We build packing lines for insulation and building-board plants, where the finished packs are still stacked by hand. We want a palletizing robot arm on its own stand to sell with each line: 300 a year.

1. It carries 10 kg, gripper included, out to 1,750 mm from its turning axis. Packs measure up to 600 x 400 mm and always stay flat.
2. With a gripper 200 mm high, the suction face works from 150 to 1,250 mm above the floor, 1,200 mm out from the turning axis.
3. It stacks eight packs a minute with a 90° swing each way, covers 240° around itself, and turns a pack 180° either way. It returns to a point within 0.5 mm.
4. Our suction grippers bolt to an ISO 9409-1-50-4-M6 face and need vacuum and a 24 V signal lead there. Site air is 6 bar. A power cut must not drop the pack.
5. Supply is 380 V, three-phase, 50 Hz. Draw is 3 kW at most, averaged over a cycle.
6. The halls are full of mineral fibre dust, at 5 to 40 °C.
7. Every arm motion ends at a mechanical stop. After a full-speed run into one, cheap spares put the robot back to work within a shift.
8. Any motor can be changed without taking the arm apart.
9. Robot and stand ship assembled in a crate of 1,600 x 800 mm inside, 1,600 mm high, and weigh 300 kg at most.
10. It costs 9,000 euros at most to make, without control cabinet and gripper. The maker is a small machine-building shop. It has 60,000 euros for all tooling, and two fitters with a hoist.

## Design

## What the stretched arm asks for

The links are 700 and 750 mm. The shoulder stands 187 mm ahead of the turning axis and the flange 150 mm ahead of the wrist pivot. With 158° between the links, shoulder to wrist is 1,424 mm, so reach is 187 + 1,424 + 150 = 1,761 mm.

I estimate wrist and load at 18 kg, forearm with its motor 15, crank 8, upper arm 20, rods 4. At full stretch the shoulder holds (18 x 1.42 + 15 x 0.95 + 8 x 0.69 + 20 x 0.35 + 4 x 0.9) x 9.81 = about 550 N m. The elbow holds about 177 N m with the forearm level. About the waist, arm, load and motor rotor come to some 100 kg m².

## Keeping the pack flat, and where the weight goes

| Question | Option | At the brief's limits | Result |
|---|---|---|---|
| Level pack | Fifth driven axis at the wrist | 4 kg more at 1.42 m is 56 N m at the shoulder, plus a drive to buy | no |
| | Sliding boom on a column | With its tip 1,750 mm out and a 450 mm grip centred on the column it is 1,975 long: longer than the crate | no |
| | Two rod parallelograms | Four rod pivots on small bearings, no drive | chosen |
| Elbow motor | Low down, with a push rod | Saves 8 kg x 0.7 m = 55 N m, but adds a lever, a rod and their pivots | no |
| | At the elbow | The shoulder still has about 80 N m in hand, averaged over a cycle | chosen |
| Height | Robot on the floor | Top of the stack at 1,200 mm out is about 1,010 mm | no |
| | Foot 418 mm up | About 1,430 mm | chosen |

The tie rod runs from a bracket on the turret to a bell crank that turns freely on the elbow axis. The overhead link runs from the crank to the wrist frame. Crank and wrist therefore keep the turret's attitude.

The price is a fold: the front parallelogram goes flat with the forearm 41° above or 139° below the horizon. The controller keeps it between +22° and -104°.

## Torque needed and torque fitted

| Axis | Needed | Drive | Rated / peak |
|---|---|---|---|
| Waist | 100 kg m² to 2.6 rad/s in 0.3 s: 870 N m | 2.4 kW, 121:1 | 490 / 1,225 |
| Shoulder | 550 N m held | 2.4 kW, 121:1 | 745 / 1,960 |
| Elbow | 177 N m held | 1 kW, 121:1 | 245 / 612 |
| Flange | 0.43 kg m² to 3.9 rad/s in 0.1 s: 17 N m | 400 W, 80:1 | 34 / 74 |

Four such waist accelerations in a 7.5 s cycle average 870 x √(1.2 / 7.5) = 350 N m, inside the rating. At the same rate, the shoulder's 76 kg m² or so adds 660 N m to its 550, and the elbow's 14 adds 120 to its 177, inside both peaks. With eight starts and stops a cycle they average √(550² + 660² x 2.4 / 7.5) = 665 and 190 N m, below what both are rated for. Waist and shoulder share one motor type, which helps purchasing and spares.

The three large axes use bought cycloidal reducers whose own bearings carry the links. The waist's is hollow for the cables, so its motor stands beside it and drives through a 21/78-tooth pair. That pair's 0.1 mm backlash sits before the 32.54:1 reducer, so at the tool it is only 0.1 / 78 / 32.54 x 1,760 = 0.07 mm.

Eighteen M8 screws hold the arm at the shoulder. At 18.8 kN each and 0.15 friction they hold 2,060 N m, only 5% above the drive's peak. If friction is just 0.10, two 12 mm dowels take the missing 580 N m at 6 kN each, 42 MPa on the aluminium. They also help in an emergency stop. Hard washers keep the screw heads from sinking into the aluminium.

## Ends of travel that can be thrown away

- **Waist:** a dog meets a polyurethane tube on a soft steel sleeve, at ±159°. The sleeve bends and is replaced.
- **Shoulder:** the arm crushes a 30 x 4 mm steel tube from the side. Stretched out, 310 J over 11 mm is 28 kN on average.
- **Elbow:** two polyurethane buffers, 104 mm from the axis, work straight between the links. 12 kN x 0.104 m is about 1.2 kN m, and none of it passes through the levelling rods.

A proximity switch guards the forearm's angle to the horizon and drops drives and brakes outside -107° to +24°. A hard stop there would need a third buffer pair, between crank and forearm. I have left it out so far. It must go in, reaching past the upper arm's head, which lies between the two. The tie rod, its pivots and the crank's bearings, which then hold the crank against the blow, have to be worked out for it.

## Pieces that suit patterns and bar stock

A die for the upper arm alone would eat most of the tooling money. At 300 a year, sand patterns and core boxes fit it.

| Pieces | Material | Process | What it asks |
|---|---|---|---|
| Base, turret, rod bracket, bell crank | cast iron | sand cast, milled | draft, stock on machined faces |
| Upper arm, forearm, wrist frame | aluminium A356 | cored sand casting, milled | core holes in the two arms, closed by covers |
| Tie rod, overhead link | aluminium A356 | sand cast, bored | both eyes bored in one set-up |
| Floor plate, column, top plate | mild steel S235 | laser-cut, sawn, welded | top plate's rim faced after welding |
| Waist gears | alloy steel 42CrMo4 | turned, hobbed last | bought at 30 HRC, so no quench distorts them |
| Link pins, journal, trunnions | alloy steel 42CrMo4 | turned | |
| Stop sleeve; shoulder tubes | structural steel S355 | turned; sawn | must yield, not crack |
| Cable sleeve, tool flange, washers, spacers | steel C45 | turned | |
| Wrist housing, motor adapter, caps, nose spacer; tool plate | aluminium 6061-T6 | turned; laser-cut | |
| Core-hole covers | aluminium 5052-H32 | laser-cut | |
| Dog, conduit bracket, connector plate, cam, cup ring | mild steel S235 | laser-cut | |
| Battery board | FR4 | etched, placed | |

The upper arm is a closed box, 59 mm thick and 107 deep at 400 mm from the shoulder, with 9 mm walls. The shoulder's full 1,960 N m there gives about 40 MPa, and some 45 beside the pocket that clears the tie rod's eye. Lifting at 1,210 N m makes that 28, against the 60 or so that sand-cast A356-T6 endures. Iron goes where weight doesn't swing far; the crank is the exception, 8 kg at the elbow.

The column is 200 x 200 x 8 tube. Under 2 kN m it tilts 0.1 mrad, or 0.17 mm at full reach.

## Eleven lines through a 39 mm hole

Power, encoder and signal lines and the air hose make one turn in the base and rise through the waist. They twist over 0.6 m between two clips. Plugs are at most 26 mm across, so they pass one at a time. Bushes, grommets and conduits are slit or split and close round the lines afterwards, so a cable is replaced whole, without splices.

Valve and ejector sit on the forearm. The valve is open at rest and is energised to let go. A vacuum union and a four-core socket end on the wrist's cheek.

## Two fitters and a hoist

The pedestal is welded and painted first. Turret, waist reducer and base are joined on the bench and set on it. Then come rod bracket, waist motor, shoulder drive, upper arm, forearm, crank, wrist, the two rods and the harness. Fitted dowels have 0.1 mm of play in the arm, so it comes off by hand. A key and 6 mm pins set the axis zeros in the folded position. Two M12 eye bolts lift the folded robot.

Shoulder and elbow motors come out on the side away from the arm, with their input gears. Their brakes leave with them, so the arm must be slung first. The waist and flange motors lift out upwards.

## Against the brief

1. **Load, reach, flat packs:** met, 10 kg at 1,761 mm, with the wrist at shoulder height.
2. **Stack height:** met; the forearm stands 7° above the horizon at the top and 68° below at the bottom, within the +22° and -104° allowed.
3. **Eight a minute:** to be tested; a 90° swing takes about 0.9 s. **Coverage:** met, 280°. **Pack turn:** met, 360° either way as drawn; the flange's loose dog will take some of that, but must leave the 180°. **0.5 mm:** to be tested; one arc minute of play in a reducer would use it all, so the reducers must be bought with less.
4. **Gripper face:** met, once the tool plate is unscrewed and, for a gripper without a hole for it, the 6 mm dowel is drawn. **Vacuum and signal lead:** missed; they end on the wrist's cheek, so the gripper's own hose and lead must follow the pack's turn. A loop of hose and lead, long enough for all the turn that the flange's dog allows, must take both on to the flange; its life as the pack turns is to be tested. **Power cut:** missed beyond five minutes without the compressor, as the pack then drops unless it has been propped, and the manual must say so; to be tested up to then. This stays open until the gripper has a catch that holds without air, or the buyer names the longest cut, for a tank to match. If the compressor stops too, the site's air alone doesn't last, and loss of air drops the pack. So a bought 300 l air tank with a safety valve, behind a check valve, stands on the floor beside the robot and feeds its air inlet. The 1.5 mm nozzle blows off some 120 l of free air a minute, and between 6 and 4 bar the tank gives 300 x 2 = 600 l, which is five minutes; whether 4 bar still holds the pack is to be tested.
5. **Supply:** met, through a transformer in the cabinet. **3 kW:** to be tested; that is also my estimate, so there is no margin, and each axis's energy over a cycle must be worked out first.
6. **Dust and temperature:** to be tested; link bearings are sealed and gear rooms have lip seals and O-rings. The ejector needs a fibre filter in its vacuum line, which isn't in the model yet.
7. **Stops:** missed for the forearm's angle to the horizon, which has only the switch, and for the flange, which has none. The flange needs a loose dog between it and its housing, as a fixed one would end the turn short of 180° either way. The dog must land on a cushion, or the motor's rotor overloads the strain wave reducer, which is no cheap spare. Waist, shoulder and elbow have stops; their crash behaviour and the repair within a shift are to be tested.
8. **Motor change:** met, with the arm slung.
9. **Crate:** met, about 1,370 x 610 x 1,430 mm folded. **Mass:** to be weighed with the third buffer pair and the flange's dog on; without them I estimate 250 to 280 kg. The air tank ships apart.
10. **Cost and tooling:** not costed; both must be added up from quotes before release. Sand patterns, unquenched gears, the shared motor and the passive levelling rods serve them.

To the buyer: the model that follows doesn't yet have the forearm's third buffer pair, the flange's dog, the loop to the gripper or the ejector's fibre filter. All four hold up its release, and so do the quotes for cost and tooling, the pack's hold beyond five minutes and the test of the tank at 4 bar, which comes first, because a falling pack can hurt someone. The tank and its two valves are bought apart and aren't in the model.

design.py (build123d, millimetres) builds the pieces and their assembly, and ends with product, the parts list, where each made piece names the folder of its shop programs. Its other words: bodies: what moves as one, the first standing still; joins: how the copies of a body hold; joints: a tree, each at 0 in the pose drawn; loops: pins that close a linkage; couples: gears, screws, belts and cables; cables: drawn only; order: each copy with the way it comes from, and how far; show: about six seconds of the product at work; stands: false if it is held, hung or bolted down; mounted: what a wall, door or bench holds; carries: the load of its use; yearly: how many are made in a year; spec: the ratings, loads, sizes and flows of such a product; drives: what moves each axis; tools: tool points with their payload; unit: two parts of one bought reducer or screw. Part 1 of 5:

FILE: design.py
"""Four-axis palletizing robot on its pedestal: 10 kg at 1,750 mm, with two parallelograms that keep the flange level."""
import math
from functools import cache
from typing import NamedTuple

from build123d import *


# ---------------------------------------------------------------- Machined features
O, X, Y, Z = Vector(), Vector(1, 0, 0), Vector(0, 1, 0), Vector(0, 0, 1)
PITCH = {3: 0.5, 4: 0.7, 5: 0.8, 6: 1, 8: 1.25, 10: 1.5, 12: 1.75, 16: 2}
CLEAR = {3: 3.4, 4: 4.5, 5: 5.5, 6: 6.6, 8: 9, 10: 11, 12: 13.5, 16: 17.5}
HEAD = {3: 5.5, 4: 7, 5: 8.5, 6: 10, 8: 13, 10: 16, 12: 18, 16: 24}  # ISO 4762
POINT = math.tan(math.radians(20))  # height of a 140 degree drill's point over its radius
STOCK, SEAT, DRAFT = 2.5, 1.6, 2  # on machined faces of castings; depth of seats milled into a cast face; degrees
SLOPE = math.tan(math.radians(DRAFT))
WIDE_STOCK, FACE_DRAFT = 5.5, 1.2  # at the parting, where a wide machined face stands along the pull
BLEND = 3  # inside corners of castings; where one is drawn sharp, the pattern maker fillets it
BROKEN = 0.3  # chamfer on the cut edges that a hand meets; round the faces of castings it is cut but not drawn
PLAY = 0.03  # off a pilot that slides into an H7 bore
DOWEL_OVER, DOWEL_SLIP, DOWEL_ROOM = 0.015, 0.1, 1  # on a hardened dowel, on the hole that slides over it, and between its end and that hole's floor
CORD, CORD_GROOVE, CORD_WIDE, CORD_RECESS = 2, 1.6, 2.8, 1.5  # O-rings: squeezed 20 % in a groove and 25 % on a face
SHIM = 1  # a pack of DIN 988 rings, made up at assembly, sets the end play of each pair of bearings
UP, DOWN = (Align.CENTER, Align.CENTER, Align.MIN), (Align.CENTER, Align.CENTER, Align.MAX)


class Bore(NamedTuple):
    """Round holes with flat floors, from the points `at` of a face that looks along `way`; `lead` chamfers the mouth."""
    at: list
    way: Vector
    d: float
    depth: float
    lead: float = 0


class Tap(NamedTuple):
    """Tapped holes. A blind one is drilled two pitches deeper; `drill` gives another depth, as for a through hole."""
    at: list
    way: Vector
    d: float
    depth: float
    drill: float = 0
    fine: float = 0

    @property
    def pitch(self):
        return self.fine or PITCH[self.d]

    @property
    def core(self):
        return round(self.d - self.pitch + 0.01, 1)

    @property
    def drilled(self):
        return self.drill or self.depth + 2 * self.pitch


class Sink(NamedTuple):
    """Countersinks of 90 degrees, d across."""
    at: list
    way: Vector
    d: float


class Pad(NamedTuple):
    """Flats of length x width with corners r, milled `depth` into a face."""
    at: list
    way: Vector
    length: float
    width: float
    r: float
    depth: float


class Slot(NamedTuple):
    """Straight passes of an end mill, d wide, from the points `at` along `run`."""
    at: list
    way: Vector
    run: Vector
    d: float
    depth: float


def facing(point, way):
    across = Y if abs(way.X) > 0.9 else X
    return Plane(origin=point, x_dir=across - way * across.dot(way), z_dir=way)


def polar(r, angle):
    return Vector(r * math.cos(math.radians(angle)), r * math.sin(math.radians(angle)))


def spots(centre, way, points):
    return [facing(centre, way).from_local_coords(Vector(p)) for p in points]


def circle_of(pcd, count, first=None):
    """A bolt circle; it straddles the axes unless the first angle is given."""
    return [polar(pcd / 2, (180 / count if first is None else first) + 360 * k / count) for k in range(count)]


def corners(a, b):
    return [Vector(i * a / 2, j * b / 2) for i, j in ((1, 1), (-1, 1), (-1, -1), (1, -1))]


def moved(points, by):
    return [Vector(p) + by for p in points]


def swung(point, angle):
    return Vector(point).rotate(Axis.Z, angle)


def turned(*profile):
    """A solid of revolution about Z from (diameter, z) corners."""
    return Solid.revolve(Face(Wire.make_polygon([(d / 2, 0, z) for d, z in profile])), 360, Axis.Z)


def cord_groove(bore, z):
    """The corners of an O-ring's groove in a pilot, rising past z."""
    land, root = bore - PLAY, bore - 2 * CORD_GROOVE
    return [(land, z - CORD_WIDE / 2), (root, z - CORD_WIDE / 2), (root, z + CORD_WIDE / 2), (land, z + CORD_WIDE / 2)]


def cutter(f):
    if isinstance(f, Bore):
        mouth = [(f.d + 2 * f.lead, 0), (f.d, -f.lead)] if f.lead else [(f.d, 0)]
        return turned((0, 0), *mouth, (f.d, -f.depth), (0, -f.depth))
    if isinstance(f, Tap):
        floor = [(f.core, -f.depth), (f.core, -f.drilled), (0, -f.drilled - POINT * f.core / 2)] if f.drilled > f.depth else [(0, -f.depth)]
        return turned((0, 0), (f.d, 0), (f.d, -f.depth), *floor)
    if isinstance(f, Sink):
        return turned((0, 0), (f.d, 0), (0, -f.d / 2))
    with BuildSketch() as flat:
        if isinstance(f, Slot):
            end = facing(O, f.way).to_local_coords(f.run)
            SlotCenterPoint(end / 2, end, f.d)
        else:
            RectangleRounded(f.length, f.width, f.r)
    return Solid.extrude(flat.face(), (0, 0, -f.depth))


def machine(*features):
    """Cuts features into the part that is being built."""
    tools = [tool.moved(facing(p, f.way).location) for f in features for tool in [cutter(f)] for p in f.at]
    if tools:
        add(tools, mode=Mode.SUBTRACT)


def floor_of(f):
    return moved(f.at, f.way * -f.depth)


def outline(*points):
    """A face from (x, y) or (x, y, corner radius) that looks up."""
    face = Face(Wire.make_polygon([p[:2] for p in points]))
    if face.normal_at().Z < 0:
        return outline(*points[::-1])
    for p in points:
        if len(p) > 2:
            face = face.fillet_2d(p[2], [face.vertices().sort_by_distance((*p[:2], 0))[0]])
    return face


def pierced(points, window):
    return (outline(*points) - outline(*window)).face()


def disc(centre, r):
    return Face(Wire.make_circle(r)).moved(Pos(Vector(centre).X, Vector(centre).Y))


def drafted(face, start, end, edge=0.0, draft=DRAFT):
    """A flat outline drawn from z = start to z = end, narrowing by the draft, with its far edge rounded."""
    face = face if (face.normal_at().Z > 0) == (end > start) else -face
    solid = Solid.extrude_taper(face.moved(Pos(0, 0, start)), (0, 0, end - start), draft)
    return solid.fillet(edge, solid.faces().sort_by(Axis.Z)[-1 if end > start else 0].edges()) if edge else solid


def parted(face, parting, low, high, edge=0.0, draft=DRAFT):
    """An outline drafted both ways from the parting."""
    return [drafted(face, parting, high, edge, draft), drafted(face, parting, low, edge, draft)]


def flowing(plan, parting, face, rise):
    """Half of a flowing link, from its parting to a flat face. plan(inset, share) is its outline, drawn in by the draft
    and by a share of each row's rounding; the rounding takes the last `rise` of the height."""
    way, height = math.copysign(1, face - parting), abs(face - parting)
    level = lambda h, share: plan(h * SLOPE, share).moved(Pos(0, 0, parting + way * h))
    turns = [math.radians(a) for a in (0, 18, 36, 54, 72)]
    crown = [level(height - rise + rise * math.sin(a) / math.sin(turns[-1]), (1 - math.cos(a)) / (1 - math.cos(turns[-1]))) for a in turns]
    return [Solid.make_loft([level(0, 0), crown[0]], ruled=True), Solid.make_loft(crown)]


def bone(first, last, rows):
    """The plan of a link with round ends (x, y, radius, angle at which the flank leaves, rounding) and flanks through
    rows (x, y low, y high, rounding low, rounding high)."""
    def plan(inset, share):
        ends = []
        for (x, y, r, angle, edge), way in ((first, 1), (last, -1)):
            r, a = r - inset - share * edge, math.radians(angle)
            ends.append(([Vector(x + way * r * math.sin(a), y + s * r * math.cos(a)) for s in (-1, 1)], Vector(x - way * r, y), [Vector(math.cos(a), -way * s * math.sin(a)) for s in (-1, 1)]))
        (p, tip_p, way_p), (q, tip_q, way_q) = ends
        flanks = [Edge.make_spline([p[k], *(Vector(r[0], r[1 + k] - s * (inset + share * r[3 + k])) for r in rows), q[k]], [way_p[k], way_q[k]]) for k, s in enumerate((-1, 1))]
        return Wire([flanks[0], Edge.make_three_point_arc(q[0], tip_q, q[1]), flanks[1], Edge.make_three_point_arc(p[1], tip_p, p[0])])
    return plan


# ---------------------------------------------------------------- Axes
# Links are drawn flat: x along the link, y across it in the arm's plane, z from that plane towards the crank's side.
FOOT_Z, TURRET_Z = 418, 620  # heights of the base's foot and of the turret's underside
SHOULDER = Vector(187, 163)  # from the middle of the turret's underside
UPPER_ARM, FOREARM = 700, 750
UPPER_ANGLE, FORE_ANGLE = 143, -4.8
REAR, FRONT = Vector(-345, 130), Vector(155, 136)  # short sides of the two parallelograms
TOOL_X = 150  # wrist pivot to flange axis
PAYLOAD = 10
SHOULDER_SPAN, ELBOW_SPAN = 141, 126
ZERO_KEY, ZERO_PIN = 10, 6

J2 = SHOULDER + Y * TURRET_Z
J3 = J2 + polar(UPPER_ARM, UPPER_ANGLE)
PIVOT = J3 + polar(FOREARM, FORE_ANGLE)


def side(point, angle=0.0, z=0.0):
    """Where a piece that is drawn flat stands in the robot."""
    return Location(Plane.XZ) * Location((point.X, point.Y, z), (0, 0, angle))


AT_BASE, AT_TURRET, AT_BRACKET = Pos(0, 0, FOOT_Z), side(Y * TURRET_Z), side(J2 + REAR)
AT_UPPER, AT_FORE, AT_CRANK, AT_WRIST = side(J2, UPPER_ANGLE), side(J3, FORE_ANGLE), side(J3), side(PIVOT)
AT_ROD, AT_LINK = side(J2 + REAR, UPPER_ANGLE), side(J3 + FRONT, FORE_ANGLE)


# ---------------------------------------------------------------- Sizes of the bought drive units
class Servo(NamedTuple):
    frame: float
    spigot: float
    pcd: float
    screw: int
    flange: float
    shaft: float
    reach: float  # shaft end from the mounting face
    collar: float  # shaft shoulder from the mounting face
    key: float
    end_screw: int
    stator: float  # lengths of the three sections
    brake: float
    encoder: float
    sockets: tuple  # power and encoder: (across, behind the face, thread); on the +y side, or on the rear end
    outlets: tuple  # the ways that these angled sockets are turned


class Reducer(NamedTuple):
    od: float
    spigot: float
    depth: float  # of the spigot
    flange: float
    reach: float  # carrier's face from the case's seat
    carrier: float
    bore: float
    case_holes: list
    case_screw: int
    out_holes: list
    out_screw: int
    sleeve: float  # of the input gear, where the lip seal runs
    pins: list  # reamed holes between the carrier's groups of screws
    dowel: tuple  # diameter, length, and how far it stands out of the carrier
    jacks: tuple = ()  # threads in the flange that press the case off its seat


def groups_of(*rows):
    return [polar(r, third + a) for third in (0, 120, 240) for r, angles in rows for a in angles]


SERVO_130 = Servo(130, 110, 145, 8, 14, 22, 45, 8, 6, 6, 140, 55, 35, ((10, 180, 20), (-18, 212, 12)), (Z, Z))
SERVO_80 = Servo(80, 70, 90, 6, 10, 19, 35, 8, 6, 6, 105, 38, 27, ((-10, 122, 20), (0, 157, 12)), (X, X))
SERVO_60 = Servo(60, 50, 70, 5, 8, 14, 30, 3.5, 5, 5, 72, 32, 22, ((9, 27, 17), (17, 126, 12)), (-X, polar(1, 150)))
WAIST_GEAR = Reducer(222, 176, 16, 24, 54, 140, 63, circle_of(208, 8, 12.5), 8, groups_of((56, (-22, 0, 22))), 10, 0, [polar(56, 60)], (8, 20, 8))
SHOULDER_GEAR = Reducer(189, 160, 22, 22, 40, 125, 36, circle_of(174, 16), 8, groups_of((46, (-31.5, -10.5, 10.5, 31.5)), (30, (-16, 16))), 8, 35,
                        [polar(48, a) for a in (60, -60)], (12, 32, 12), circle_of(174, 2, 45))
ELBOW_GEAR = Reducer(133, 113, 22, 18, 32, 88, 31, circle_of(123, 16), 5, groups_of((32, (-30, 0, 30))), 8, 30, [polar(32, a) for a in (60, -60)], (8, 20, 8))
WAIST_RATIO, ARM_RATIO, WRIST_RATIO = 32.54, 121, 80
MODULE, PINION_TEETH, GEAR_TEETH, BACKLASH = 2, 21, 78, 0.1
GEAR_CENTRES = MODULE * (PINION_TEETH + GEAR_TEETH) / 2
CARRIER_HOLE, CARRIER_WASHER = 8.5, (8.4, 15, 1.6)  # for the M8 screws that hold the upper arm; ISO 7092
MOTOR_GAP = 28  # from a reducer's back to its motor's face
SEAL_W = 7
LINK_BEARING, CRANK_BEARING, GEAR_BEARING = (20, 42, 12), (40, 68, 15), (60, 78, 10)  # 6004, 6008, 6812
INNER_RINGS = {LINK_BEARING: 27, CRANK_BEARING: 49, GEAR_BEARING: 66}  # outside of each inner ring


def carrier_dowels(gear):
    """Pull dowels with an air flat are driven into each carrier. They clock what it carries, and take what friction doesn't in an emergency stop."""
    d, length, out = gear.dowel
    return Bore(moved(gear.pins, Z * gear.reach), Z, d, length - out, 0.5)


def over_dowels(gear, points, way):
    """The holes that slide over them, wide enough for the pitch errors of two makers: only the pilot centres."""
    d, _, out = gear.dowel
    return Bore(points, way, d + DOWEL_SLIP, out + DOWEL_ROOM, 0.5)


def drive_seats(gear, servo, centre, face, seal):
    """What a housing is machined with to take a reducer on its near side, and a lip seal and a servo on its far side."""
    near, back = centre + Z * face, centre + Z * (face - gear.depth - MOTOR_GAP)
    pilot = Bore([back], -Z, servo.spigot, 5, 0.5)
    return dict(
        spigot=Bore([near], Z, gear.spigot, gear.depth + 2, 1),
        passage=Bore([near - Z * (gear.depth + 2)], Z, seal - 8, MOTOR_GAP),
        case=Tap(spots(near, Z, gear.case_holes), Z, gear.case_screw, 2 * gear.case_screw + 4),
        motor_pilot=pilot,
        seal=Bore(floor_of(pilot), -Z, seal, SEAL_W + 5, 0.5),
        motor=Tap(spots(back, -Z, circle_of(servo.pcd, 4)), -Z, servo.screw, 2 * servo.screw + 2))


def grease_port(points, way, length, face=4):
    """Spot faces and M10 x 1 threads for DIN 908 plugs; each gear room has a way in and a way out."""
    return Bore(moved(points, way * face), way, 16, face), Tap(points, way, 10, 10, length, 1)


# ---------------------------------------------------------------- Buffers of the shoulder and the elbow
# Each of the shoulder's is a steel tube that the arm crushes from the side, and that is changed after a crash. It is elastic to 18 kN, and gives at 21 to 37.
# Stretched out at full speed, arm, load, rotor and gravity bring 310 J: 11 mm, or 5.5 degrees. Folded, they bring 145 J: 6 mm, or 2.6 degrees.
# The tie rod is then still more than a degree away, and the reducer's teeth have only the rotor to stop.
CRUSH_D, CRUSH_WALL, CRUSH_LONG, CRUSH_GRIP, CRUSH_GAP = 30, 4, 36, 3.5, 0.5  # the gap is in degrees beyond each limit
CRUSH_HEAD = Bore([Z * CRUSH_D], Z, 10, CRUSH_D - CRUSH_GRIP)
CRUSH_HOLE = Bore(floor_of(CRUSH_HEAD), Z, CLEAR[5], CRUSH_GRIP)
# The elbow's are polyurethane. Forearm, load, rotor and gravity bring 77 J: 17 mm and 12 kN, or 9.5 degrees and 1,220 N m, straight from link to link.
BUFFER_D, BUFFER_T, BUFFER_STUD, BUFFER_R, BUFFER_Z, BUFFER_GAP = 30, 40, 16, 104, 58.5, 2
STOP_MILL = 20


def stop_flat(centre, angle, y, radii, top, floor):
    """The milled face of a stop. It runs y beside the radius at `angle`, and looks towards it."""
    inner, outer = radii
    start = Vector(outer, y - math.copysign(STOP_MILL / 2, y), top)
    return Slot([centre + swung(start, angle)], Z * math.copysign(1, top - floor), polar(inner - outer, angle), STOP_MILL, abs(top - floor))


def stop_thread(centre, angle, point, d, depth):
    return Tap([centre + swung(point, angle)], swung(Y * -math.copysign(1, point[1]), angle), d, depth)


def make_shoulder_buffer():
    """It lies on z = 0."""
    with BuildPart() as tube:
        with BuildSketch(Plane.XZ):
            with Locations((0, CRUSH_D / 2)):
                Circle(CRUSH_D / 2)
                Circle(CRUSH_D / 2 - CRUSH_WALL, mode=Mode.SUBTRACT)
        extrude(amount=CRUSH_LONG / 2, both=True)
        machine(CRUSH_HEAD, CRUSH_HOLE)
    return tube.part


# ---------------------------------------------------------------- Pedestal
PLATE, TOP_T = 16, 18
FLOOR_SIZE, FLOOR_R, ANCHOR_D = 600, 20, 18
ANCHORS = corners(530, 400) + corners(400, 530)
ANCHOR_HOLES = Bore(moved(ANCHORS, Z * PLATE), Z, ANCHOR_D, PLATE, BROKEN)
COLUMN, COLUMN_WALL, COLUMN_R, WELD_LEG = 200, 8, 16, 6
COLUMN_LENGTH = FOOT_Z - PLATE - TOP_T
FOOT_SIZE, FOOT_R, FOOT_BOLTS = 370, 16, corners(300, 300)
FOOT_DOWELS = [Vector(0, s * 172) for s in (1, -1)]
TOP_VENT, TOP_SHEET, TOP_ISLAND = 140, 20, 232  # only the rim that the base stands on is faced
TOP_THREADS = Tap(moved(FOOT_BOLTS, Z * TOP_T), Z, 16, TOP_T, TOP_T)
TOP_DOWELS = Bore(moved(FOOT_DOWELS, Z * TOP_T), Z, 10, TOP_T)
TOP_SINKS = [Sink(FOOT_BOLTS, -Z, TOP_THREADS.d + 2 * BROKEN), Sink(FOOT_DOWELS, -Z, TOP_DOWELS.d + 2 * BROKEN)]  # where the holes come out underneath


def make_floor_plate():
    with BuildPart() as plate:
        with BuildSketch():
            RectangleRounded(FLOOR_SIZE, FLOOR_SIZE, FLOOR_R)
        extrude(amount=PLATE)
        chamfer(plate.edges().group_by(Axis.Z)[-1], BROKEN)
        machine(ANCHOR_HOLES)
    return plate.part


def make_column():
    with BuildPart() as column:
        with BuildSketch():
            RectangleRounded(COLUMN, COLUMN, COLUMN_R)
            RectangleRounded(COLUMN - 2 * COLUMN_WALL, COLUMN - 2 * COLUMN_WALL, COLUMN_R - COLUMN_WALL, mode=Mode.SUBTRACT)
        extrude(amount=COLUMN_LENGTH)
    return column.part


def make_weld_bead():
    with BuildPart() as bead:
        with BuildSketch():
            RectangleRounded(COLUMN + 2 * WELD_LEG, COLUMN + 2 * WELD_LEG, COLUMN_R + WELD_LEG)
            RectangleRounded(COLUMN, COLUMN, COLUMN_R, mode=Mode.SUBTRACT)
        extrude(amount=WELD_LEG)
        chamfer(bead.faces().sort_by(Axis.Z)[-1].outer_wire().edges(), WELD_LEG - 0.5)
    return bead.part


def make_top_plate():
    with BuildPart() as plate:
        with BuildSketch():
            RectangleRounded(FOOT_SIZE, FOOT_SIZE, FOOT_R)
        extrude(amount=TOP_T)
        chamfer(plate.edges().filter_by(Plane.XY), BROKEN)
        Box(TOP_ISLAND, TOP_ISLAND, TOP_SHEET, align=UP)
        machine(Bore([O], -Z, TOP_VENT, TOP_SHEET), TOP_THREADS, TOP_DOWELS, *TOP_SINKS)
    return plate.part


# ---------------------------------------------------------------- Base
FOOT_T, BASE_WALL = 22, 10
BASE_SIZE, BASE_R, BASE_HIGH, BASE_DRAFT, BASE_EDGE = 312, 100, 150, 4, 18
COLLAR_R, COLLAR_WALL, COLLAR_TOP = 128, 12, 194
CARRIER_SEAT = TURRET_Z - FOOT_Z - WAIST_GEAR.reach
DECK_UNDER = CARRIER_SEAT - 20
BOX_END, BOX_WIDE, BOX_HIGH = -246, 204, 146
HATCH_WIDE, HATCH_HIGH, HATCH_Z = 152, 96, 72
SLEEVE_D, SLEEVE_PILOT, SLEEVE_BORE, SLEEVE_FLANGE, SLEEVE_T, SLEEVE_HOLES = 45, 48, 39, 80, 6, circle_of(65, 4)
BUSH_BORE, BUSH_LONG, BUSH_FLANGE, BUSH_T = 35, 16, 47, 2  # slit plastic bushes are clipped round the harness and line both mouths of the sleeve
HARNESS_D, HARNESS_REACH, HARNESS_POST = 26, 22, 40  # a clip on a post grips the harness at each end of its twist
COIL_R, COIL_CLIP = 112, 45  # the harness makes one turn in the base, and is clipped at this angle
DRAIN_AT, DRAIN_D, DRAIN_Z, DRAIN_OUT, DRAIN_CORD = polar(56, 60), 8, CARRIER_SEAT - 10, 140, 15  # the waist's grease leaves through carrier and deck
PANEL_HOLES = [Vector(i * 86, j * 52) for i in (-1, 1) for j in (-1, 0, 1)]
STOP_X, STOP_D, STOP_SOCKET, STOP_HIGH, STOP_BOSS_R, STOP_BOSS_UNDER, WAIST_BUFFER_D = -172, 25, 36, 56, 32, 84, 65
BASE_BOLT_SEATS = Bore(moved(FOOT_BOLTS, Z * (FOOT_T + 1)), Z, 36, 3)
BASE_BOLTS = Bore(floor_of(BASE_BOLT_SEATS), Z, CLEAR[16], FOOT_T)
# Dowels, reducer seat and threads
BASE_DOWEL = Bore(FOOT_DOWELS[1:], -Z, TOP_DOWELS.d, FOOT_T + 1, 0.5)
SLOT_RUN = Y * 2  # the far dowel stands in a slot that points at the near one, so that any base goes onto any pedestal
BASE_DOWEL_SLOT = Slot([FOOT_DOWELS[0] - SLOT_RUN / 2], -Z, SLOT_RUN, BASE_DOWEL.d, BASE_DOWEL.depth)
PILOT_BOSS_D, PILOT_DEEP = 166, 5
BASE_BOSS_FACE = Bore([Z * (CARRIER_SEAT + PILOT_DEEP + STOCK)], Z, PILOT_BOSS_D + 6, STOCK)
BASE_PILOT = Bore(floor_of(BASE_BOSS_FACE), Z, WAIST_GEAR.carrier, PILOT_DEEP, 0.5)
BASE_CARRIER_DOWEL = over_dowels(WAIST_GEAR, spots(Z * CARRIER_SEAT, -Z, WAIST_GEAR.pins), Z)  # the carrier seats only with its drain over the base's
BASE_CARRIER_HOLES = Bore(spots(Z * CARRIER_SEAT, Z, WAIST_GEAR.out_holes), Z, CLEAR[10], 24)
BASE_SLEEVE_BORE = Bore([Z * CARRIER_SEAT], Z, SLEEVE_PILOT + 1, 24, 0.5)
BASE_UNDER_SEAT = Bore([Z * (DECK_UNDER - STOCK)], -Z, 146, STOCK)
BASE_POST_SEAT = Bore([polar(COIL_R - HARNESS_REACH, COIL_CLIP) + Z * (DECK_UNDER - STOCK)], -Z, 16, STOCK)
BASE_POST_THREAD = Tap(floor_of(BASE_POST_SEAT), -Z, 6, 12)
BASE_EARTH_THREAD = Tap([Vector(-54, 0, DECK_UNDER)], -Z, 5, 10)
BASE_SLEEVE_THREADS = Tap(spots(Z * CARRIER_SEAT, Z, SLEEVE_HOLES), Z, 5, 20, 20)
BASE_PANEL_THREADS = Tap(spots(Vector(BOX_END, 0, HATCH_Z), -X, PANEL_HOLES), -X, 5, 12)
BASE_STOP_SEAT = Bore([Vector(STOP_X, 0, BOX_HIGH + 3)], Z, WAIST_BUFFER_D + 2, 5)
BASE_STOP_SOCKET = Bore(floor_of(BASE_STOP_SEAT), Z, STOP_D, STOP_SOCKET, 0.5)
BASE_STOP_THREAD = Tap(floor_of(BASE_STOP_SOCKET), Z, 8, 17)
BASE_DRAIN_CORD = Bore([DRAIN_AT + Z * CARRIER_SEAT], Z, DRAIN_CORD, CORD_RECESS)
BASE_DRAIN = Bore(BASE_DRAIN_CORD.at, Z, DRAIN_D, CARRIER_SEAT - DRAIN_Z)
BASE_DRAIN_PORT = grease_port([Vector(DRAIN_AT.X, DRAIN_OUT, DRAIN_Z)], Y, DRAIN_OUT - DRAIN_AT.Y + DRAIN_D / 2, 8)
BASE_NOTCH = Pad([Vector(0, COLLAR_R - 6, COLLAR_TOP)], Z, ZERO_KEY, 26, 4.5, 5)
# The encoder battery is on a pad on the box's far wall, under a cover of its own, away from the motors' terminals
BATTERY_AT, BATTERY_PAD, BATTERY_TOP, BATTERY_WALL = Vector(-196, BOX_WIDE / 2, 82), 90, 138, 16
BATTERY = Plane(origin=BATTERY_AT, x_dir=-X, z_dir=Y)
CELL_AT, BOARD_AT, BACKUP_AT, BACKUP_HOLE = Vector(-4, -4), Vector(0, 28), Vector(-12, -31), 20  # the hole passes the board's plug
BOARD_SIZE, BOARD_T, BOARD_HOLES, STANDOFF = (56, 36), 1.6, corners(48, 28), 10
CELL_D, CELL_LENGTH, CLIP_REACH = 14.5, 50, 15
HOOD_SIZE, HOOD_HIGH, HOOD_WALL, HOOD_HOLES = (63, 100), 40, 2, [Vector(s * 36.5, 0) for s in (1, -1)]


def on_battery_pad(*points):
    return [BATTERY.from_local_coords(p) for p in points]


BASE_BATTERY_FACE = Pad([BATTERY_AT + Y * (WIDE_STOCK + 1)], Y, BATTERY_PAD + 8, 2 * (BATTERY_AT.Z - FOOT_T - 2), 11, WIDE_STOCK + 1)
BASE_BACKUP_HOLE = Bore(on_battery_pad(BACKUP_AT), Y, BACKUP_HOLE, BATTERY_WALL)
BASE_BATTERY_THREADS = [Tap(on_battery_pad(*moved(BOARD_HOLES, BOARD_AT)), Y, 3, 7), Tap(on_battery_pad(*HOOD_HOLES), Y, 4, 7), Tap(on_battery_pad(CELL_AT + Y * CLIP_REACH), Y, 5, 7.5)]


def rounded_square(length, width, r, x=0.0):
    return outline(*[(x + p.X, p.Y, r) for p in corners(length, width)])


@cache
def base_casting():
    box_length = -BOX_END + WIDE_STOCK
    with BuildPart() as casting:
        add(drafted(rounded_square(BASE_SIZE, BASE_SIZE, BASE_R), -STOCK, BASE_HIGH, BASE_EDGE, BASE_DRAFT))
        add(drafted(rounded_square(FOOT_SIZE, FOOT_SIZE, FOOT_R), -STOCK, FOOT_T, 3))
        fillet(casting.faces().filter_by(Plane.XY).sort_by(Axis.Z)[1].inner_wires()[0].edges(), 8)
        add(drafted(rounded_square(box_length, BOX_WIDE, 12, -box_length / 2), -STOCK, BOX_HIGH, 5, FACE_DRAFT))
        fillet(casting.edges(Select.NEW).filter_by_position(Axis.Z, 0, BASE_HIGH), BLEND)
        inner = 2 * (COLLAR_R - COLLAR_WALL)
        add(turned((inner - 12, BASE_HIGH - 1), (2 * COLLAR_R + 10, BASE_HIGH - 8), (2 * COLLAR_R, BASE_HIGH + 8), (2 * COLLAR_R - 3, COLLAR_TOP - 2), (2 * COLLAR_R - 7, COLLAR_TOP),
                   (inner + 3, COLLAR_TOP), (inner - 1, COLLAR_TOP - 2), (inner - 4, BASE_HIGH + 4)))
        fillet(casting.edges(Select.NEW), BLEND)
        add(drafted(disc(O, PILOT_BOSS_D / 2), BASE_HIGH - 1, BASE_BOSS_FACE.at[0].Z))
        add(drafted(rounded_square(BATTERY_PAD, 20, 4, BATTERY_AT.X).moved(Pos(0, BATTERY_AT.Y + WIDE_STOCK - 10)), -STOCK, BATTERY_TOP, 0, FACE_DRAFT))
    return casting.part


@cache
def base_room():
    """The hollow of the base and of its connector box, open below and at the rear."""
    inside = BASE_SIZE - 2 * BASE_WALL
    with BuildPart() as room:
        add(drafted(rounded_square(inside, inside, BASE_R - BASE_WALL), -STOCK, DECK_UNDER - STOCK, BASE_EDGE - 4, BASE_DRAFT))
        length = -BOX_END - 16 - 60
        add(drafted(rounded_square(length, BOX_WIDE - 2 * BASE_WALL - 2, 10, -60 - length / 2), BASE_WALL, BOX_HIGH - 20, 6))
        with BuildSketch(Plane.YZ.offset(BOX_END + 30)):
            with Locations((0, HATCH_Z)):
                RectangleRounded(HATCH_WIDE, HATCH_HIGH, 8)
        extrude(amount=-45)
        add(drafted(disc((STOP_X, 0), STOP_BOSS_R), BOX_HIGH - 10, STOP_BOSS_UNDER, 6), mode=Mode.SUBTRACT)
    return room.part


def make_base():
    with BuildPart() as base:
        add(base_casting())
        add(base_room(), mode=Mode.SUBTRACT)
        split(bisect_by=Plane.XY)
        split(bisect_by=Plane.YZ.offset(BOX_END))
        machine(BASE_DOWEL_SLOT)
        chamfer(base.edges(Select.LAST).group_by(Axis.Z)[0], BASE_DOWEL.lead)
        machine(BASE_BOLT_SEATS, BASE_BOLTS, BASE_DOWEL, BASE_BOSS_FACE, BASE_PILOT, BASE_CARRIER_DOWEL, BASE_UNDER_SEAT, BASE_CARRIER_HOLES, BASE_SLEEVE_BORE, BASE_SLEEVE_THREADS,
                BASE_POST_SEAT, BASE_POST_THREAD, BASE_EARTH_THREAD, BASE_PANEL_THREADS, BASE_STOP_SEAT, BASE_STOP_SOCKET, BASE_STOP_THREAD, BASE_NOTCH)
        machine(BASE_DRAIN_CORD, BASE_DRAIN, *BASE_DRAIN_PORT, BASE_BATTERY_FACE, BASE_BACKUP_HOLE, *BASE_BATTERY_THREADS)
    return base.part


# Connector plate. The housings are 57 wide over their levers, which leaves 35 between them for the air inlet and for fingers.
PANEL_WIDE, PANEL_HIGH, PANEL_T = 186, 122, 6
SOCKETS, SOCKET_CUT, SOCKET_ACROSS = [Vector(s * 46, 0) for s in (1, -1)], 35, 32
SOCKET_SIZES = [(82, 103), (65, 83)]  # length of the cut-out and pitch of the screws: rectangular connectors, sizes 16B and 10B
AIR_INLET, EARTH, TAG_T, LOCK_T = Vector(0, -36), Vector(0, 32), 1, 1.2
GLAND_HOLE, HOSE_D = 14.2, 6
PANEL_SOCKET_THREADS = Tap([p + q + Z * PANEL_T for p, (_, pitch) in zip(SOCKETS, SOCKET_SIZES) for q in corners(SOCKET_ACROSS, pitch)], Z, 4, PANEL_T, PANEL_T)
PANEL_SCREW_HOLES = Bore(moved(PANEL_HOLES, Z * PANEL_T), Z, CLEAR[5], PANEL_T)
PANEL_EARTH_THREAD = Tap([EARTH + Z * PANEL_T], Z, 5, PANEL_T, PANEL_T)
AT_PANEL = AT_BASE * facing(Vector(BOX_END, 0, HATCH_Z), -X).location * Rot(0, 0, 180)


def make_connector_plate():
    with BuildPart() as plate:
        with BuildSketch():
            RectangleRounded(PANEL_WIDE, PANEL_HIGH, 6)
            for place, (length, _) in zip(SOCKETS, SOCKET_SIZES):
                with Locations(place):
                    RectangleRounded(SOCKET_CUT, length, 2, mode=Mode.SUBTRACT)
            with Locations(AIR_INLET):
                Circle(GLAND_HOLE / 2, mode=Mode.SUBTRACT)
        extrude(amount=PANEL_T)
        machine(PANEL_SCREW_HOLES, PANEL_SOCKET_THREADS, PANEL_EARTH_THREAD)
    return plate.part


def make_battery_board():
    with BuildPart() as board:
        with BuildSketch():
            Rectangle(*BOARD_SIZE)
            with Locations(*BOARD_HOLES):
                Circle(1.6, mode=Mode.SUBTRACT)
        extrude(amount=BOARD_T)
    return board.part


# The waist's stop. At full speed and reach the dog brings 290 J: the buffer takes the first 60, then the soft sleeve bends in its socket
# at about 23 kN, some 10 mm, and is changed. The dog's dowels bear 110 kN.
STOP_LONG, STOP_HEAD, STOP_HEAD_D = STOP_SOCKET + STOP_HIGH, 16, 14
STOP_PROFILE = [(CLEAR[8], 0), (STOP_D - 2, 0), (STOP_D - PLAY, 1), (STOP_D - PLAY, STOP_LONG - 1.5), (STOP_D - 3, STOP_LONG),
                (STOP_HEAD_D, STOP_LONG), (STOP_HEAD_D, STOP_LONG - STOP_HEAD), (CLEAR[8], STOP_LONG - STOP_HEAD)]


def lathe_part(profile, *features):
    """A turned piece from its (diameter, z) corners, with the holes that follow."""
    with BuildPart() as piece:
        with BuildSketch(Plane.XZ):
            Polygon(*[(d / 2, z) for d, z in profile], align=None)
        revolve(axis=Axis.Z)
        machine(*features)
    return piece.part


def make_stop_sleeve():
    return lathe_part(STOP_PROFILE)


# ---------------------------------------------------------------- Turret
FOOT_RADIUS, DECK, DECK_SEAT = 132, 72, 68
SKIM = DECK + 1 - DECK_SEAT  # what the seats on the deck are milled down by
APRON = (-100, 80, 137)  # the flat pad on the near side: from x, to x, out to z
RING_R, RING_FACE, RING_BACK, RING_CUP = 102, 42, -40, 91
WALL_T = 32
WALL = [(58, 50), (110, -STOCK), (162, -STOCK, 6), (163, 26, 20), (214, 54, 10), (226, 90), (120, 200), (92, 190, 30)]
LUG, LUG_T = [(84, 150), (196, 200), (198, 274, 6), (108, 268, 12)], 24
WAIST_MOTOR_ANGLE = 100
WAIST_MOTOR = spots(Y * DECK_SEAT, Y, [polar(GEAR_CENTRES, WAIST_MOTOR_ANGLE)])[0]
SHELF, SHELF_UNDER = 146, 34  # carries the waist motor
CHAMBER_D, CHAMBER_TOP = 168, 42
BRACKET_FOOT, BRACKET_AT = (158, 92), Vector(-21, DECK_SEAT, 79)
BRACKET_HOLES = [Vector(48, 35), Vector(-30, 35), Vector(-65, -35), Vector(65, -35)]  # the far pair, set in so that a driver passes the bracket's two blocks
BRACKET_PINS = [Vector(s * 45, -35) for s in (1, -1)]
GLAND_X, GLAND_Y, GLAND_SCREWS = -56, 102, [Vector(24, s * 16) for s in (1, -1)]
DOG_SCREW, DOG_DOWEL, DOG_DOWEL_LONG = Vector(146, 0), 12, 35
DOG_PINS = [DOG_SCREW + Y * s * 17 for s in (1, -1)]
# The shoulder's front stop: a rib from the foot to under the ring, drawn along the radius through its buffer
FRONT_STOP_ANGLE, FRONT_STOP_R, FRONT_STOP_FLOOR, STOP_CLEAR = -69.5, 114, 46, 97.5
FRONT_STOP_TOP = FRONT_STOP_FLOOR + CRUSH_LONG
FRONT_STOP = [(90, WIDE_STOCK - CRUSH_D / 2), (128, WIDE_STOCK - CRUSH_D / 2, 5), (122, -55, 30), (84, -150), (52, -138), (76, -55)]
SLEEVE_SEAL, WAVE_HIGH, WAVE_T, WAVES = (SLEEVE_D, 62, 8), 2, 0.6, 4
TURRET_APRON_THREADS = Tap([Vector(x, 9, APRON[2]) for x in (-78, 60)], Z, 10, 18)  # for a cable guide or a switch cam, not for lifting
# The robot is lifted, folded, by two M12 eye bolts (DIN 580, 340 kg each), on the turret's lug and on the rod bracket. They are 100 mm and
# more above its centre of gravity and on either side of it, and are taken out before it runs
TURRET_EYE_SEAT = Bore([Vector(130, 274, 0)], Y, 32, 7)
TURRET_EYE_THREAD = Tap(floor_of(TURRET_EYE_SEAT), Y, 12, 22)
TURRET_APRON_SINKS, TURRET_EYE_SINK = (Sink(thread.at, thread.way, thread.d + 2 * BROKEN) for thread in (TURRET_APRON_THREADS, TURRET_EYE_THREAD))
TURRET_STOP_FLAT = stop_flat(SHOULDER, FRONT_STOP_ANGLE, -CRUSH_D / 2, (96, 140), FRONT_STOP_TOP, FRONT_STOP_FLOOR)
TURRET_BUFFER_THREAD = stop_thread(SHOULDER, FRONT_STOP_ANGLE, (FRONT_STOP_R, -CRUSH_D / 2, FRONT_STOP_FLOOR + CRUSH_LONG / 2), 5, 11)
TURRET_NOTCH = Pad([Z * (2 - FOOT_RADIUS)], -Y, ZERO_KEY, 26, 4.5, 5)
# Seats and threads for the waist and shoulder drives and the brackets
TURRET_PILOT = Bore([O], -Y, WAIST_GEAR.spigot, WAIST_GEAR.depth + 2, 1)
TURRET_CHAMBER = Bore([O], -Y, CHAMBER_D, CHAMBER_TOP)
TURRET_BEARING = Bore([Y * CHAMBER_TOP], -Y, GEAR_BEARING[1], 2 + GEAR_BEARING[2] + WAVE_HIGH, 0.5)
TURRET_PASSAGE = Bore([Y * CHAMBER_TOP], -Y, SLEEVE_D + 7, DECK - CHAMBER_TOP)
TURRET_CASE_THREADS = Tap(spots(O, -Y, WAIST_GEAR.case_holes), -Y, 8, 19)
TURRET_DOG_THREADS = Tap(spots(O, -Y, [DOG_SCREW]), -Y, 12, 23)
TURRET_DOG_DOWELS = Bore(spots(O, -Y, DOG_PINS), -Y, DOG_DOWEL, 20, 0.5)
TURRET_SEAL_FACE = Bore([Y * (DECK + 1)], Y, 74, SKIM)
TURRET_SEAL = Bore([Y * DECK_SEAT], Y, SLEEVE_SEAL[1], SLEEVE_SEAL[2], 0.5)
TURRET_MOTOR_SEAT = Pad([WAIST_MOTOR + Y * SKIM], Y, SERVO_130.frame + 4, SERVO_130.frame + 4, 11, SKIM)
TURRET_CORD_SEAT = Bore([WAIST_MOTOR], Y, SERVO_130.spigot + 5.5, CORD_RECESS)
TURRET_MOTOR_PILOT = Bore(floor_of(TURRET_CORD_SEAT), Y, SERVO_130.spigot, 4, 0.3)
TURRET_PINION_ROOM = Bore([WAIST_MOTOR], Y, 52, DECK_SEAT - 10)
TURRET_MOTOR_THREADS = Tap(spots(WAIST_MOTOR, Y, circle_of(SERVO_130.pcd, 4)), Y, 8, 18)
TURRET_BRACKET_SEAT = Pad([BRACKET_AT + Y * SKIM], Y, BRACKET_FOOT[0] + 8, BRACKET_FOOT[1] + 8, 11, SKIM)
TURRET_BRACKET_THREADS = Tap(spots(BRACKET_AT, Y, BRACKET_HOLES), Y, 8, 17)
TURRET_BRACKET_DOWELS = Bore(spots(BRACKET_AT, Y, BRACKET_PINS), Y, 6, 10)
TURRET_GLAND_SEAT = Pad([Vector(GLAND_X - 26, DECK + 1, 0)], Y, 70, 64, 11, SKIM)
TURRET_GLAND_THREADS = Tap(spots(Vector(GLAND_X, DECK_SEAT), Y, [-p for p in GLAND_SCREWS]), Y, 6, 12)
TURRET_WAIST_PORT = grease_port([Vector(47, DECK_SEAT - 2, 18)], Y, DECK_SEAT - CHAMBER_TOP, SKIM + 2)
TURRET_SHOULDER_PORT = grease_port([Vector(SHOULDER.X, 270, 14)], Y, 270 - SHOULDER.Y - 74, 5)
SHOULDER_SEATS = drive_seats(SHOULDER_GEAR, SERVO_130, SHOULDER, RING_FACE, 52)
SHOULDER_MOTOR_Z = SHOULDER_SEATS["motor"].at[0].Z
TURRET_RING_FACE = Bore([SHOULDER + Z * (RING_FACE + STOCK)], Z, SHOULDER_GEAR.od + 4, STOCK)
TURRET_CUP = Bore([SHOULDER + Z * (SHOULDER_MOTOR_Z - 22)], -Z, 2 * RING_CUP - 2, 22)


def stop_face(points, angle):
    """The outline of a stop, turned to its angle and kept clear of the shoulder reducer's flange."""
    return (outline(*points) - disc(O, STOP_CLEAR)).face().rotate(Axis.Z, angle)


@cache
def turret_casting():
    left, right, out = APRON
    roof = outline((-200, -WIDE_STOCK), (200, -WIDE_STOCK), (200, DECK), (-200, DECK))
    with BuildPart() as casting:
        with BuildSketch(Plane.XZ.offset(20)):
            Circle(FOOT_RADIUS)
        extrude(amount=-DECK - 30)
        add(Part() + parted(roof, 0, -FOOT_RADIUS - 1, FOOT_RADIUS + 1, 0, FACE_DRAFT), mode=Mode.INTERSECT)
        add(drafted(outline((left - 3, 0.5 - WIDE_STOCK, 5), (right + 3, 0.5 - WIDE_STOCK, 5), (right + 3, DECK + 0.5, 8), (left - 3, DECK + 0.5, 8)), 0, out, 3, FACE_DRAFT))
        add(drafted(outline(*[(WAIST_MOTOR.X + s * (SHELF / 2 + 3), y, 9) for s, y in ((-1, SHELF_UNDER), (1, SHELF_UNDER), (1, DECK + 1), (-1, DECK + 1))]), 0, WAIST_MOTOR.Z - SHELF / 2, 2, 1))
        add(parted(outline(*WALL), 0, -WALL_T, WALL_T, 3))
        add(parted(outline(*LUG), 0, -LUG_T, LUG_T, 3))
        add(parted(disc(SHOULDER, RING_R), 0, RING_BACK, RING_FACE - 1, 3))
        fillet(casting.edges(Select.NEW), BLEND)
        add(drafted(disc(SHOULDER, SHOULDER_GEAR.od / 2 + 1), RING_FACE - 2, RING_FACE + STOCK))
        add(parted(stop_face(FRONT_STOP, FRONT_STOP_ANGLE).moved(Pos(SHOULDER)), 0, 1 - WALL_T, FRONT_STOP_TOP))
        add(drafted(disc(SHOULDER, SHOULDER_GEAR.spigot / 2 - STOCK), RING_FACE + STOCK, RING_FACE - SHOULDER_GEAR.depth + 1, 4), mode=Mode.SUBTRACT)
        add(drafted(disc(SHOULDER, RING_CUP), RING_BACK, SHOULDER_MOTOR_Z - STOCK, 4), mode=Mode.SUBTRACT)
    return casting.part


def make_turret():
    with BuildPart() as turret:
        add(turret_casting())
        split(bisect_by=Plane.ZX)
        machine(TURRET_PILOT, TURRET_CHAMBER, TURRET_BEARING, TURRET_PASSAGE, TURRET_CASE_THREADS, TURRET_DOG_THREADS, TURRET_DOG_DOWELS, TURRET_NOTCH)
        machine(TURRET_SEAL_FACE, TURRET_MOTOR_SEAT, TURRET_BRACKET_SEAT, TURRET_GLAND_SEAT, TURRET_SEAL, TURRET_CORD_SEAT, TURRET_MOTOR_PILOT, TURRET_PINION_ROOM,
                TURRET_MOTOR_THREADS, TURRET_BRACKET_THREADS, TURRET_BRACKET_DOWELS, TURRET_GLAND_THREADS, *TURRET_WAIST_PORT, *TURRET_SHOULDER_PORT)
        machine(TURRET_RING_FACE, TURRET_CUP, *SHOULDER_SEATS.values(), TURRET_APRON_THREADS, TURRET_EYE_SEAT, TURRET_EYE_THREAD, TURRET_STOP_FLAT, TURRET_BUFFER_THREAD)
        machine(TURRET_APRON_SINKS, TURRET_EYE_SINK)
    return turret.part


DOG_FROM, DOG_TO, DOG_WIDE, DOG_T = 131, 192, 56, 20
DOG_HOLES = Bore([DOG_SCREW], -Z, CLEAR[12], DOG_T)  # z = 0 lies against the turret
# The dowels are driven into the turret, and the dog slides over them with room for the pitch errors of both pieces.
# Its holes end in the cone of a 118 degree drill, which shuts the dowels in, and are vented
DOG_DOWELS = Bore(DOG_PINS, -Z, DOG_DOWEL + DOWEL_SLIP, DOG_DOWEL_LONG - TURRET_DOG_DOWELS.depth)
DOG_VENTS, DOG_CONE = Bore(DOG_PINS, -Z, 8, DOG_T), DOG_DOWELS.d / 2 / math.tan(math.radians(118 / 2))
DOG_OUTLINE = [(DOG_FROM, -DOG_WIDE / 2, 3), (DOG_TO, -DOG_WIDE / 2, 3), (DOG_TO, DOG_WIDE / 2, 3), (DOG_FROM, DOG_WIDE / 2, 3)]


def make_waist_dog():
    with BuildPart() as dog:
        extrude(outline(*DOG_OUTLINE), amount=DOG_T)
        machine(DOG_HOLES, DOG_VENTS, DOG_DOWELS)
        with Locations(*floor_of(DOG_DOWELS)):
            Cone(DOG_DOWELS.d / 2, 0, DOG_CONE, align=UP, mode=Mode.SUBTRACT)
    return dog.part


GLAND_T, GLAND_WIDE, GLAND_FOOT, GLAND_TOP, CONDUIT_HOLE, GLAND_BEND, GLAND_ROUNDS = 4, 60, 38, 126, 25.4, 4, (10, 4)
GLAND_GATE = 12  # a slot from the fitting's hole to the top edge lets the lines in from the side
GLAND_POST = Vector(0, HARNESS_REACH, 52)  # holds the harness's upper clip on the waist's axis


def make_conduit_bracket():
    with BuildPart() as bracket:
        with BuildSketch(Plane.XZ):
            add(outline((0, 0, GLAND_BEND + GLAND_T), (GLAND_FOOT, 0), (GLAND_FOOT, GLAND_T), (GLAND_T, GLAND_T, GLAND_BEND), (GLAND_T, GLAND_TOP), (0, GLAND_TOP)))
        extrude(amount=GLAND_WIDE / 2, both=True)
        fillet(bracket.edges().filter_by(Axis.X).group_by(Axis.Z)[-1], GLAND_ROUNDS[0])
        fillet(bracket.edges().filter_by(Axis.Z).group_by(Axis.X)[-1], GLAND_ROUNDS[1])
        machine(Bore([Z * GLAND_Y], -X, CONDUIT_HOLE, GLAND_T), Bore([GLAND_POST], -X, CLEAR[6], GLAND_T), Bore(GLAND_SCREWS, -Z, CLEAR[6], GLAND_T))
        with Locations((GLAND_T / 2, 0, GLAND_Y)):
            Box(GLAND_T, GLAND_GATE, GLAND_TOP - GLAND_Y, align=UP, mode=Mode.SUBTRACT)
    return bracket.part


# Waist gearing and cable sleeve, with heights from the turret's underside
# Both gears are hobbed last, in steel that is sold hardened and tempered to 30 HRC, so that no quench takes their backlash.
# Their flanks bear 360 MPa at the rated torque and 570 at the peak, against about 700 that this steel endures.
GEAR_LOW, GEAR_WIDE, GEAR_HOLES, GEAR_PILOT, HUB_FLANGE = 24, 15, circle_of(77, 6), 62, 92
GEAR_BLANK = [(GEAR_PILOT + 1, 0), (MODULE * (GEAR_TEETH + 2), 0), (MODULE * (GEAR_TEETH + 2), GEAR_WIDE), (GEAR_PILOT + 1, GEAR_WIDE), (GEAR_PILOT, GEAR_WIDE - 0.5), (GEAR_PILOT, 0.5)]
GEAR_HEADS = Sink(moved(GEAR_HOLES, Z * GEAR_WIDE), Z, 11.3)
GEAR_SCREW_HOLES = Bore(GEAR_HEADS.at, Z, CLEAR[5], GEAR_WIDE)
PINION_WIDE, PINION_LONG, PINION_HUB = 18, 37.5, 35
PINION_BLANK = [(SERVO_130.shaft + 1, 0), (MODULE * (PINION_TEETH + 2), 0), (MODULE * (PINION_TEETH + 2), PINION_WIDE), (PINION_HUB + 1.6, PINION_WIDE), (PINION_HUB, PINION_WIDE + 0.8),
                (PINION_HUB, PINION_LONG - 1), (PINION_HUB - 2, PINION_LONG), (SERVO_130.shaft + 1, PINION_LONG), (SERVO_130.shaft, PINION_LONG - 0.5), (SERVO_130.shaft, 0.5)]
PINION_LOW, PINION_KEYWAY = DECK_SEAT - SERVO_130.reach - 0.5, 13.8
SLEEVE_LONG = TURRET_Z + DECK + 5 - FOOT_Z - DECK_UNDER + SLEEVE_T

SLEEVE_CORD = SLEEVE_T + CARRIER_SEAT - DECK_UNDER + 9  # its O-ring seals in the carrier's bore
SLEEVE_GROOVE = cord_groove(SLEEVE_PILOT, SLEEVE_CORD)
SLEEVE_PROFILE = [(SLEEVE_BORE + 3, 0), (SLEEVE_FLANGE - 1, 0), (SLEEVE_FLANGE, 0.5), (SLEEVE_FLANGE, SLEEVE_T), (SLEEVE_PILOT - PLAY, SLEEVE_T), *SLEEVE_GROOVE, (SLEEVE_PILOT - PLAY, SLEEVE_CORD + 5),
                  (SLEEVE_D - PLAY, SLEEVE_CORD + 8), (SLEEVE_D - PLAY, SLEEVE_LONG - 2), (SLEEVE_D - 2, SLEEVE_LONG), (SLEEVE_BORE + 2, SLEEVE_LONG), (SLEEVE_BORE, SLEEVE_LONG - 1), (SLEEVE_BORE, 1.5)]
SLEEVE_SCREW_HOLES = Bore(SLEEVE_HOLES, -Z, CLEAR[5], SLEEVE_T)


def involute(teeth):
    """The outline of a spur gear with 20 degree teeth, one of them on +x."""
    pitch, angle = MODULE * teeth / 2, math.radians(20)
    base, root, tip = pitch * math.cos(angle), pitch - 1.25 * MODULE, pitch + MODULE
    roll = lambda r: math.tan(a := math.acos(min(base / r, 1))) - a
    half = lambda r: math.degrees((math.pi * MODULE - BACKLASH) / 4 / pitch + roll(pitch) - roll(r))
    radii = [root + (tip - root) * k / 5 for k in range(6)]
    edges = []
    for k in range(teeth):
        a, step = 360 * k / teeth, 360 / teeth
        edges += [Edge.make_spline([polar(r, a - half(r)) for r in radii]), Edge.make_three_point_arc(*(polar(tip, a + s * half(tip)) for s in (-1, 0, 1))),
                  Edge.make_spline([polar(r, a + half(r)) for r in radii[::-1]]), Edge.make_three_point_arc(polar(root, a + half(root)), polar(root, a + step / 2), polar(root, a + step - half(root)))]
    return Face(Wire(edges))


def make_centre_gear():
    with BuildPart() as gear:
        extrude(involute(GEAR_TEETH), amount=GEAR_WIDE)
        machine(Bore([O], -Z, GEAR_PILOT, GEAR_WIDE, 0.5), Bore([Z * GEAR_WIDE], Z, GEAR_PILOT, 1, 0.5), GEAR_HEADS, GEAR_SCREW_HOLES)
    return gear.part


def make_waist_pinion():
    with BuildPart() as pinion:
        extrude(involute(PINION_TEETH), amount=PINION_WIDE)
        add(turned((0, PINION_WIDE), *PINION_BLANK[3:7], (0, PINION_LONG)))
        machine(Bore([O], -Z, SERVO_130.shaft, PINION_LONG, 0.5), Bore([Z * PINION_LONG], Z, SERVO_130.shaft, 1, 0.5))
        Box(PINION_KEYWAY, SERVO_130.key, PINION_LONG, align=(Align.MIN, Align.CENTER, Align.MIN), mode=Mode.SUBTRACT)  # DIN 6885
    return pinion.part


def make_cable_sleeve():
    return lathe_part(SLEEVE_PROFILE, SLEEVE_SCREW_HOLES)


END_WASHER = [(CLEAR[6], 0), (28, 0), (28, 3.5), (27, 4), (CLEAR[6], 4)]


def make_pinion_washer():
    return lathe_part(END_WASHER)


# ---------------------------------------------------------------- Link pivots: two sealed 6004 bearings on a shouldered pin
EYE_R, EYE_FAR, EYE_NEAR, EYE_LIP = 32, 94, 126, 5
CAP_T, CAP_SPIGOT, CAP_HOLES = 4, 2, circle_of(52, 4)
SPACER, COLLAR_D = 9, 26.5
BEARINGS_FAR = EYE_FAR + EYE_LIP
BEARINGS_NEAR = BEARINGS_FAR + 2 * LINK_BEARING[2]
LUG_NEAR, LUG_FAR = BEARINGS_FAR - SPACER, BEARINGS_NEAR + SPACER  # faces of the lugs behind and before the eyes
PIN_SEAT, PIN_THREAD, PIN_HEAD, PIN_KEY, PIN_SOCKET = 12, 18, 7, 10, 7
PIN_NECK = PIN_THREAD + PIN_SEAT + SPACER + 2 * LINK_BEARING[2]
PIN_TOP = PIN_NECK + PIN_HEAD
PIN_PROFILE = [(0, 0), (9.6, 0), (12, 1.2), (12, PIN_THREAD - 4), (9.6, PIN_THREAD - 4), (9.6, PIN_THREAD), (19, PIN_THREAD), (20, PIN_THREAD + 1), (20, PIN_NECK), (COLLAR_D, PIN_NECK),
               (COLLAR_D, PIN_TOP - 0.5), (COLLAR_D - 1, PIN_TOP), (PIN_KEY + 0.2, PIN_TOP), (PIN_KEY + 0.2, PIN_TOP - PIN_SOCKET - 3), (0, PIN_TOP - PIN_SOCKET - 3)]
SPACER_PROFILE = [(20.7, 0), (COLLAR_D, 0), (COLLAR_D, SPACER), (20.7, SPACER), (20.1, SPACER - 0.3), (20.1, 0.3)]
CAP_PROFILE = [(36, -CAP_SPIGOT), (41, -CAP_SPIGOT), (41.9, 0.5 - CAP_SPIGOT), (41.9, 0), (2 * EYE_R - 2, 0), (2 * EYE_R - 2, CAP_T - 0.5), (2 * EYE_R - 3, CAP_T), (29, CAP_T), (29, 0), (36, 0)]
CAP_SCREW_HOLES = Bore(moved(CAP_HOLES, Z * CAP_T), Z, CLEAR[4], CAP_T)
CAP_SINKS = Sink(CAP_SCREW_HOLES.at, Z, 9)


def pin_seat(point, way):
    """Bored seat and thread in a lug."""
    seat = Bore([point], way, LINK_BEARING[0], PIN_SEAT + 1, 0.5)
    return seat, Tap(floor_of(seat), way, 12, PIN_THREAD + 2.5)


def make_link_pin():
    with BuildPart() as pin:
        add(turned(*PIN_PROFILE))
        with BuildSketch(Plane.XY.offset(PIN_TOP)):
            RegularPolygon(PIN_KEY / 2 + 0.05, 6, major_radius=False)
        extrude(amount=-PIN_SOCKET, mode=Mode.SUBTRACT)
    return pin.part


def make_pin_spacer():
    return lathe_part(SPACER_PROFILE)


def make_pivot_cap():
    return lathe_part(CAP_PROFILE, CAP_SCREW_HOLES, CAP_SINKS)


# ---------------------------------------------------------------- Tie rod and overhead link
BAR_PARTING, BAR_T, BAR_EDGE = (EYE_FAR + EYE_NEAR) / 2, 22, 5
ROD_HALF = ([(-12, 25, 7), (90, 40, 200)], [(58, 0, 60), (4, -26, 7)])  # back and belly at one end; the other end is its mirror image
LINK_HALF = ([(-14, 22, 7), (70, 56, 40)], [(82, 23, 40), (6, -27, 7)])


def bar_outline(half, length):
    top, bottom = half
    flip = lambda points: [(length - p[0], *p[1:]) for p in points[::-1]]
    return outline(*top, *flip(top), *flip(bottom), *bottom)


def eyes(length):
    ends = [Vector(x, 0, EYE_NEAR) for x in (0, length)]
    return dict(near=Bore(moved(ends, Z * STOCK), Z, 2 * EYE_R + 2, STOCK), far=Bore(moved(ends, Z * (EYE_FAR - EYE_NEAR - STOCK)), -Z, 2 * EYE_R + 2, STOCK),
                seats=Bore(ends, Z, LINK_BEARING[1], EYE_NEAR - BEARINGS_FAR, 0.5), lips=Bore(moved(ends, Z * (EYE_FAR - EYE_NEAR)), -Z, 36, EYE_LIP + 1),
                caps=Tap([p + q for p in ends for q in CAP_HOLES], Z, 4, 10))


ROD_EYES, LINK_EYES = eyes(UPPER_ARM), eyes(FOREARM)


def bar_casting(half, length):
    with BuildPart() as casting:
        add(parted(bar_outline(half, length), BAR_PARTING, BAR_PARTING - BAR_T / 2, BAR_PARTING + BAR_T / 2, BAR_EDGE))
        for x in (0, length):
            add(parted(disc((x, 0), EYE_R), BAR_PARTING, EYE_FAR - STOCK, EYE_NEAR + STOCK, 2))
            fillet(casting.edges(Select.NEW), BLEND)
            add(turned((0, EYE_FAR - STOCK), (31, EYE_FAR - STOCK), (29, BAR_PARTING), (31, EYE_NEAR + STOCK), (0, EYE_NEAR + STOCK)).moved(Pos(x, 0)), mode=Mode.SUBTRACT)
    return casting.part


def make_tie_rod():
    with BuildPart() as rod:
        add(bar_casting(ROD_HALF, UPPER_ARM))
        machine(*ROD_EYES.values())
    return rod.part


def make_overhead_link():
    with BuildPart() as link:
        add(bar_casting(LINK_HALF, FOREARM))
        machine(*LINK_EYES.values())
    return link.part


# ---------------------------------------------------------------- Rod bracket, drawn about the tie rod's lower pivot
BRACKET_SEAT = BRACKET_AT - SHOULDER - REAR
BRACKET_SOLE, BRACKET_WEB, BRACKET_LUG_R, BRACKET_LUG_BACK, BRACKET_PARTING = 16, 22, 30, 48, 65
BRACKET_OUTLINE = [(-14, 0, 5), (0, -84, 60), (58, -148, 50), (76, -186, 30), (66, -218, 5), (126, -218, 5), (138, -162, 18), (200, -168, 14), (194, -218, 5), (212, -218, 5),
                   (234, -126, 30), (224, -76, 14), (14, 12, 5)]
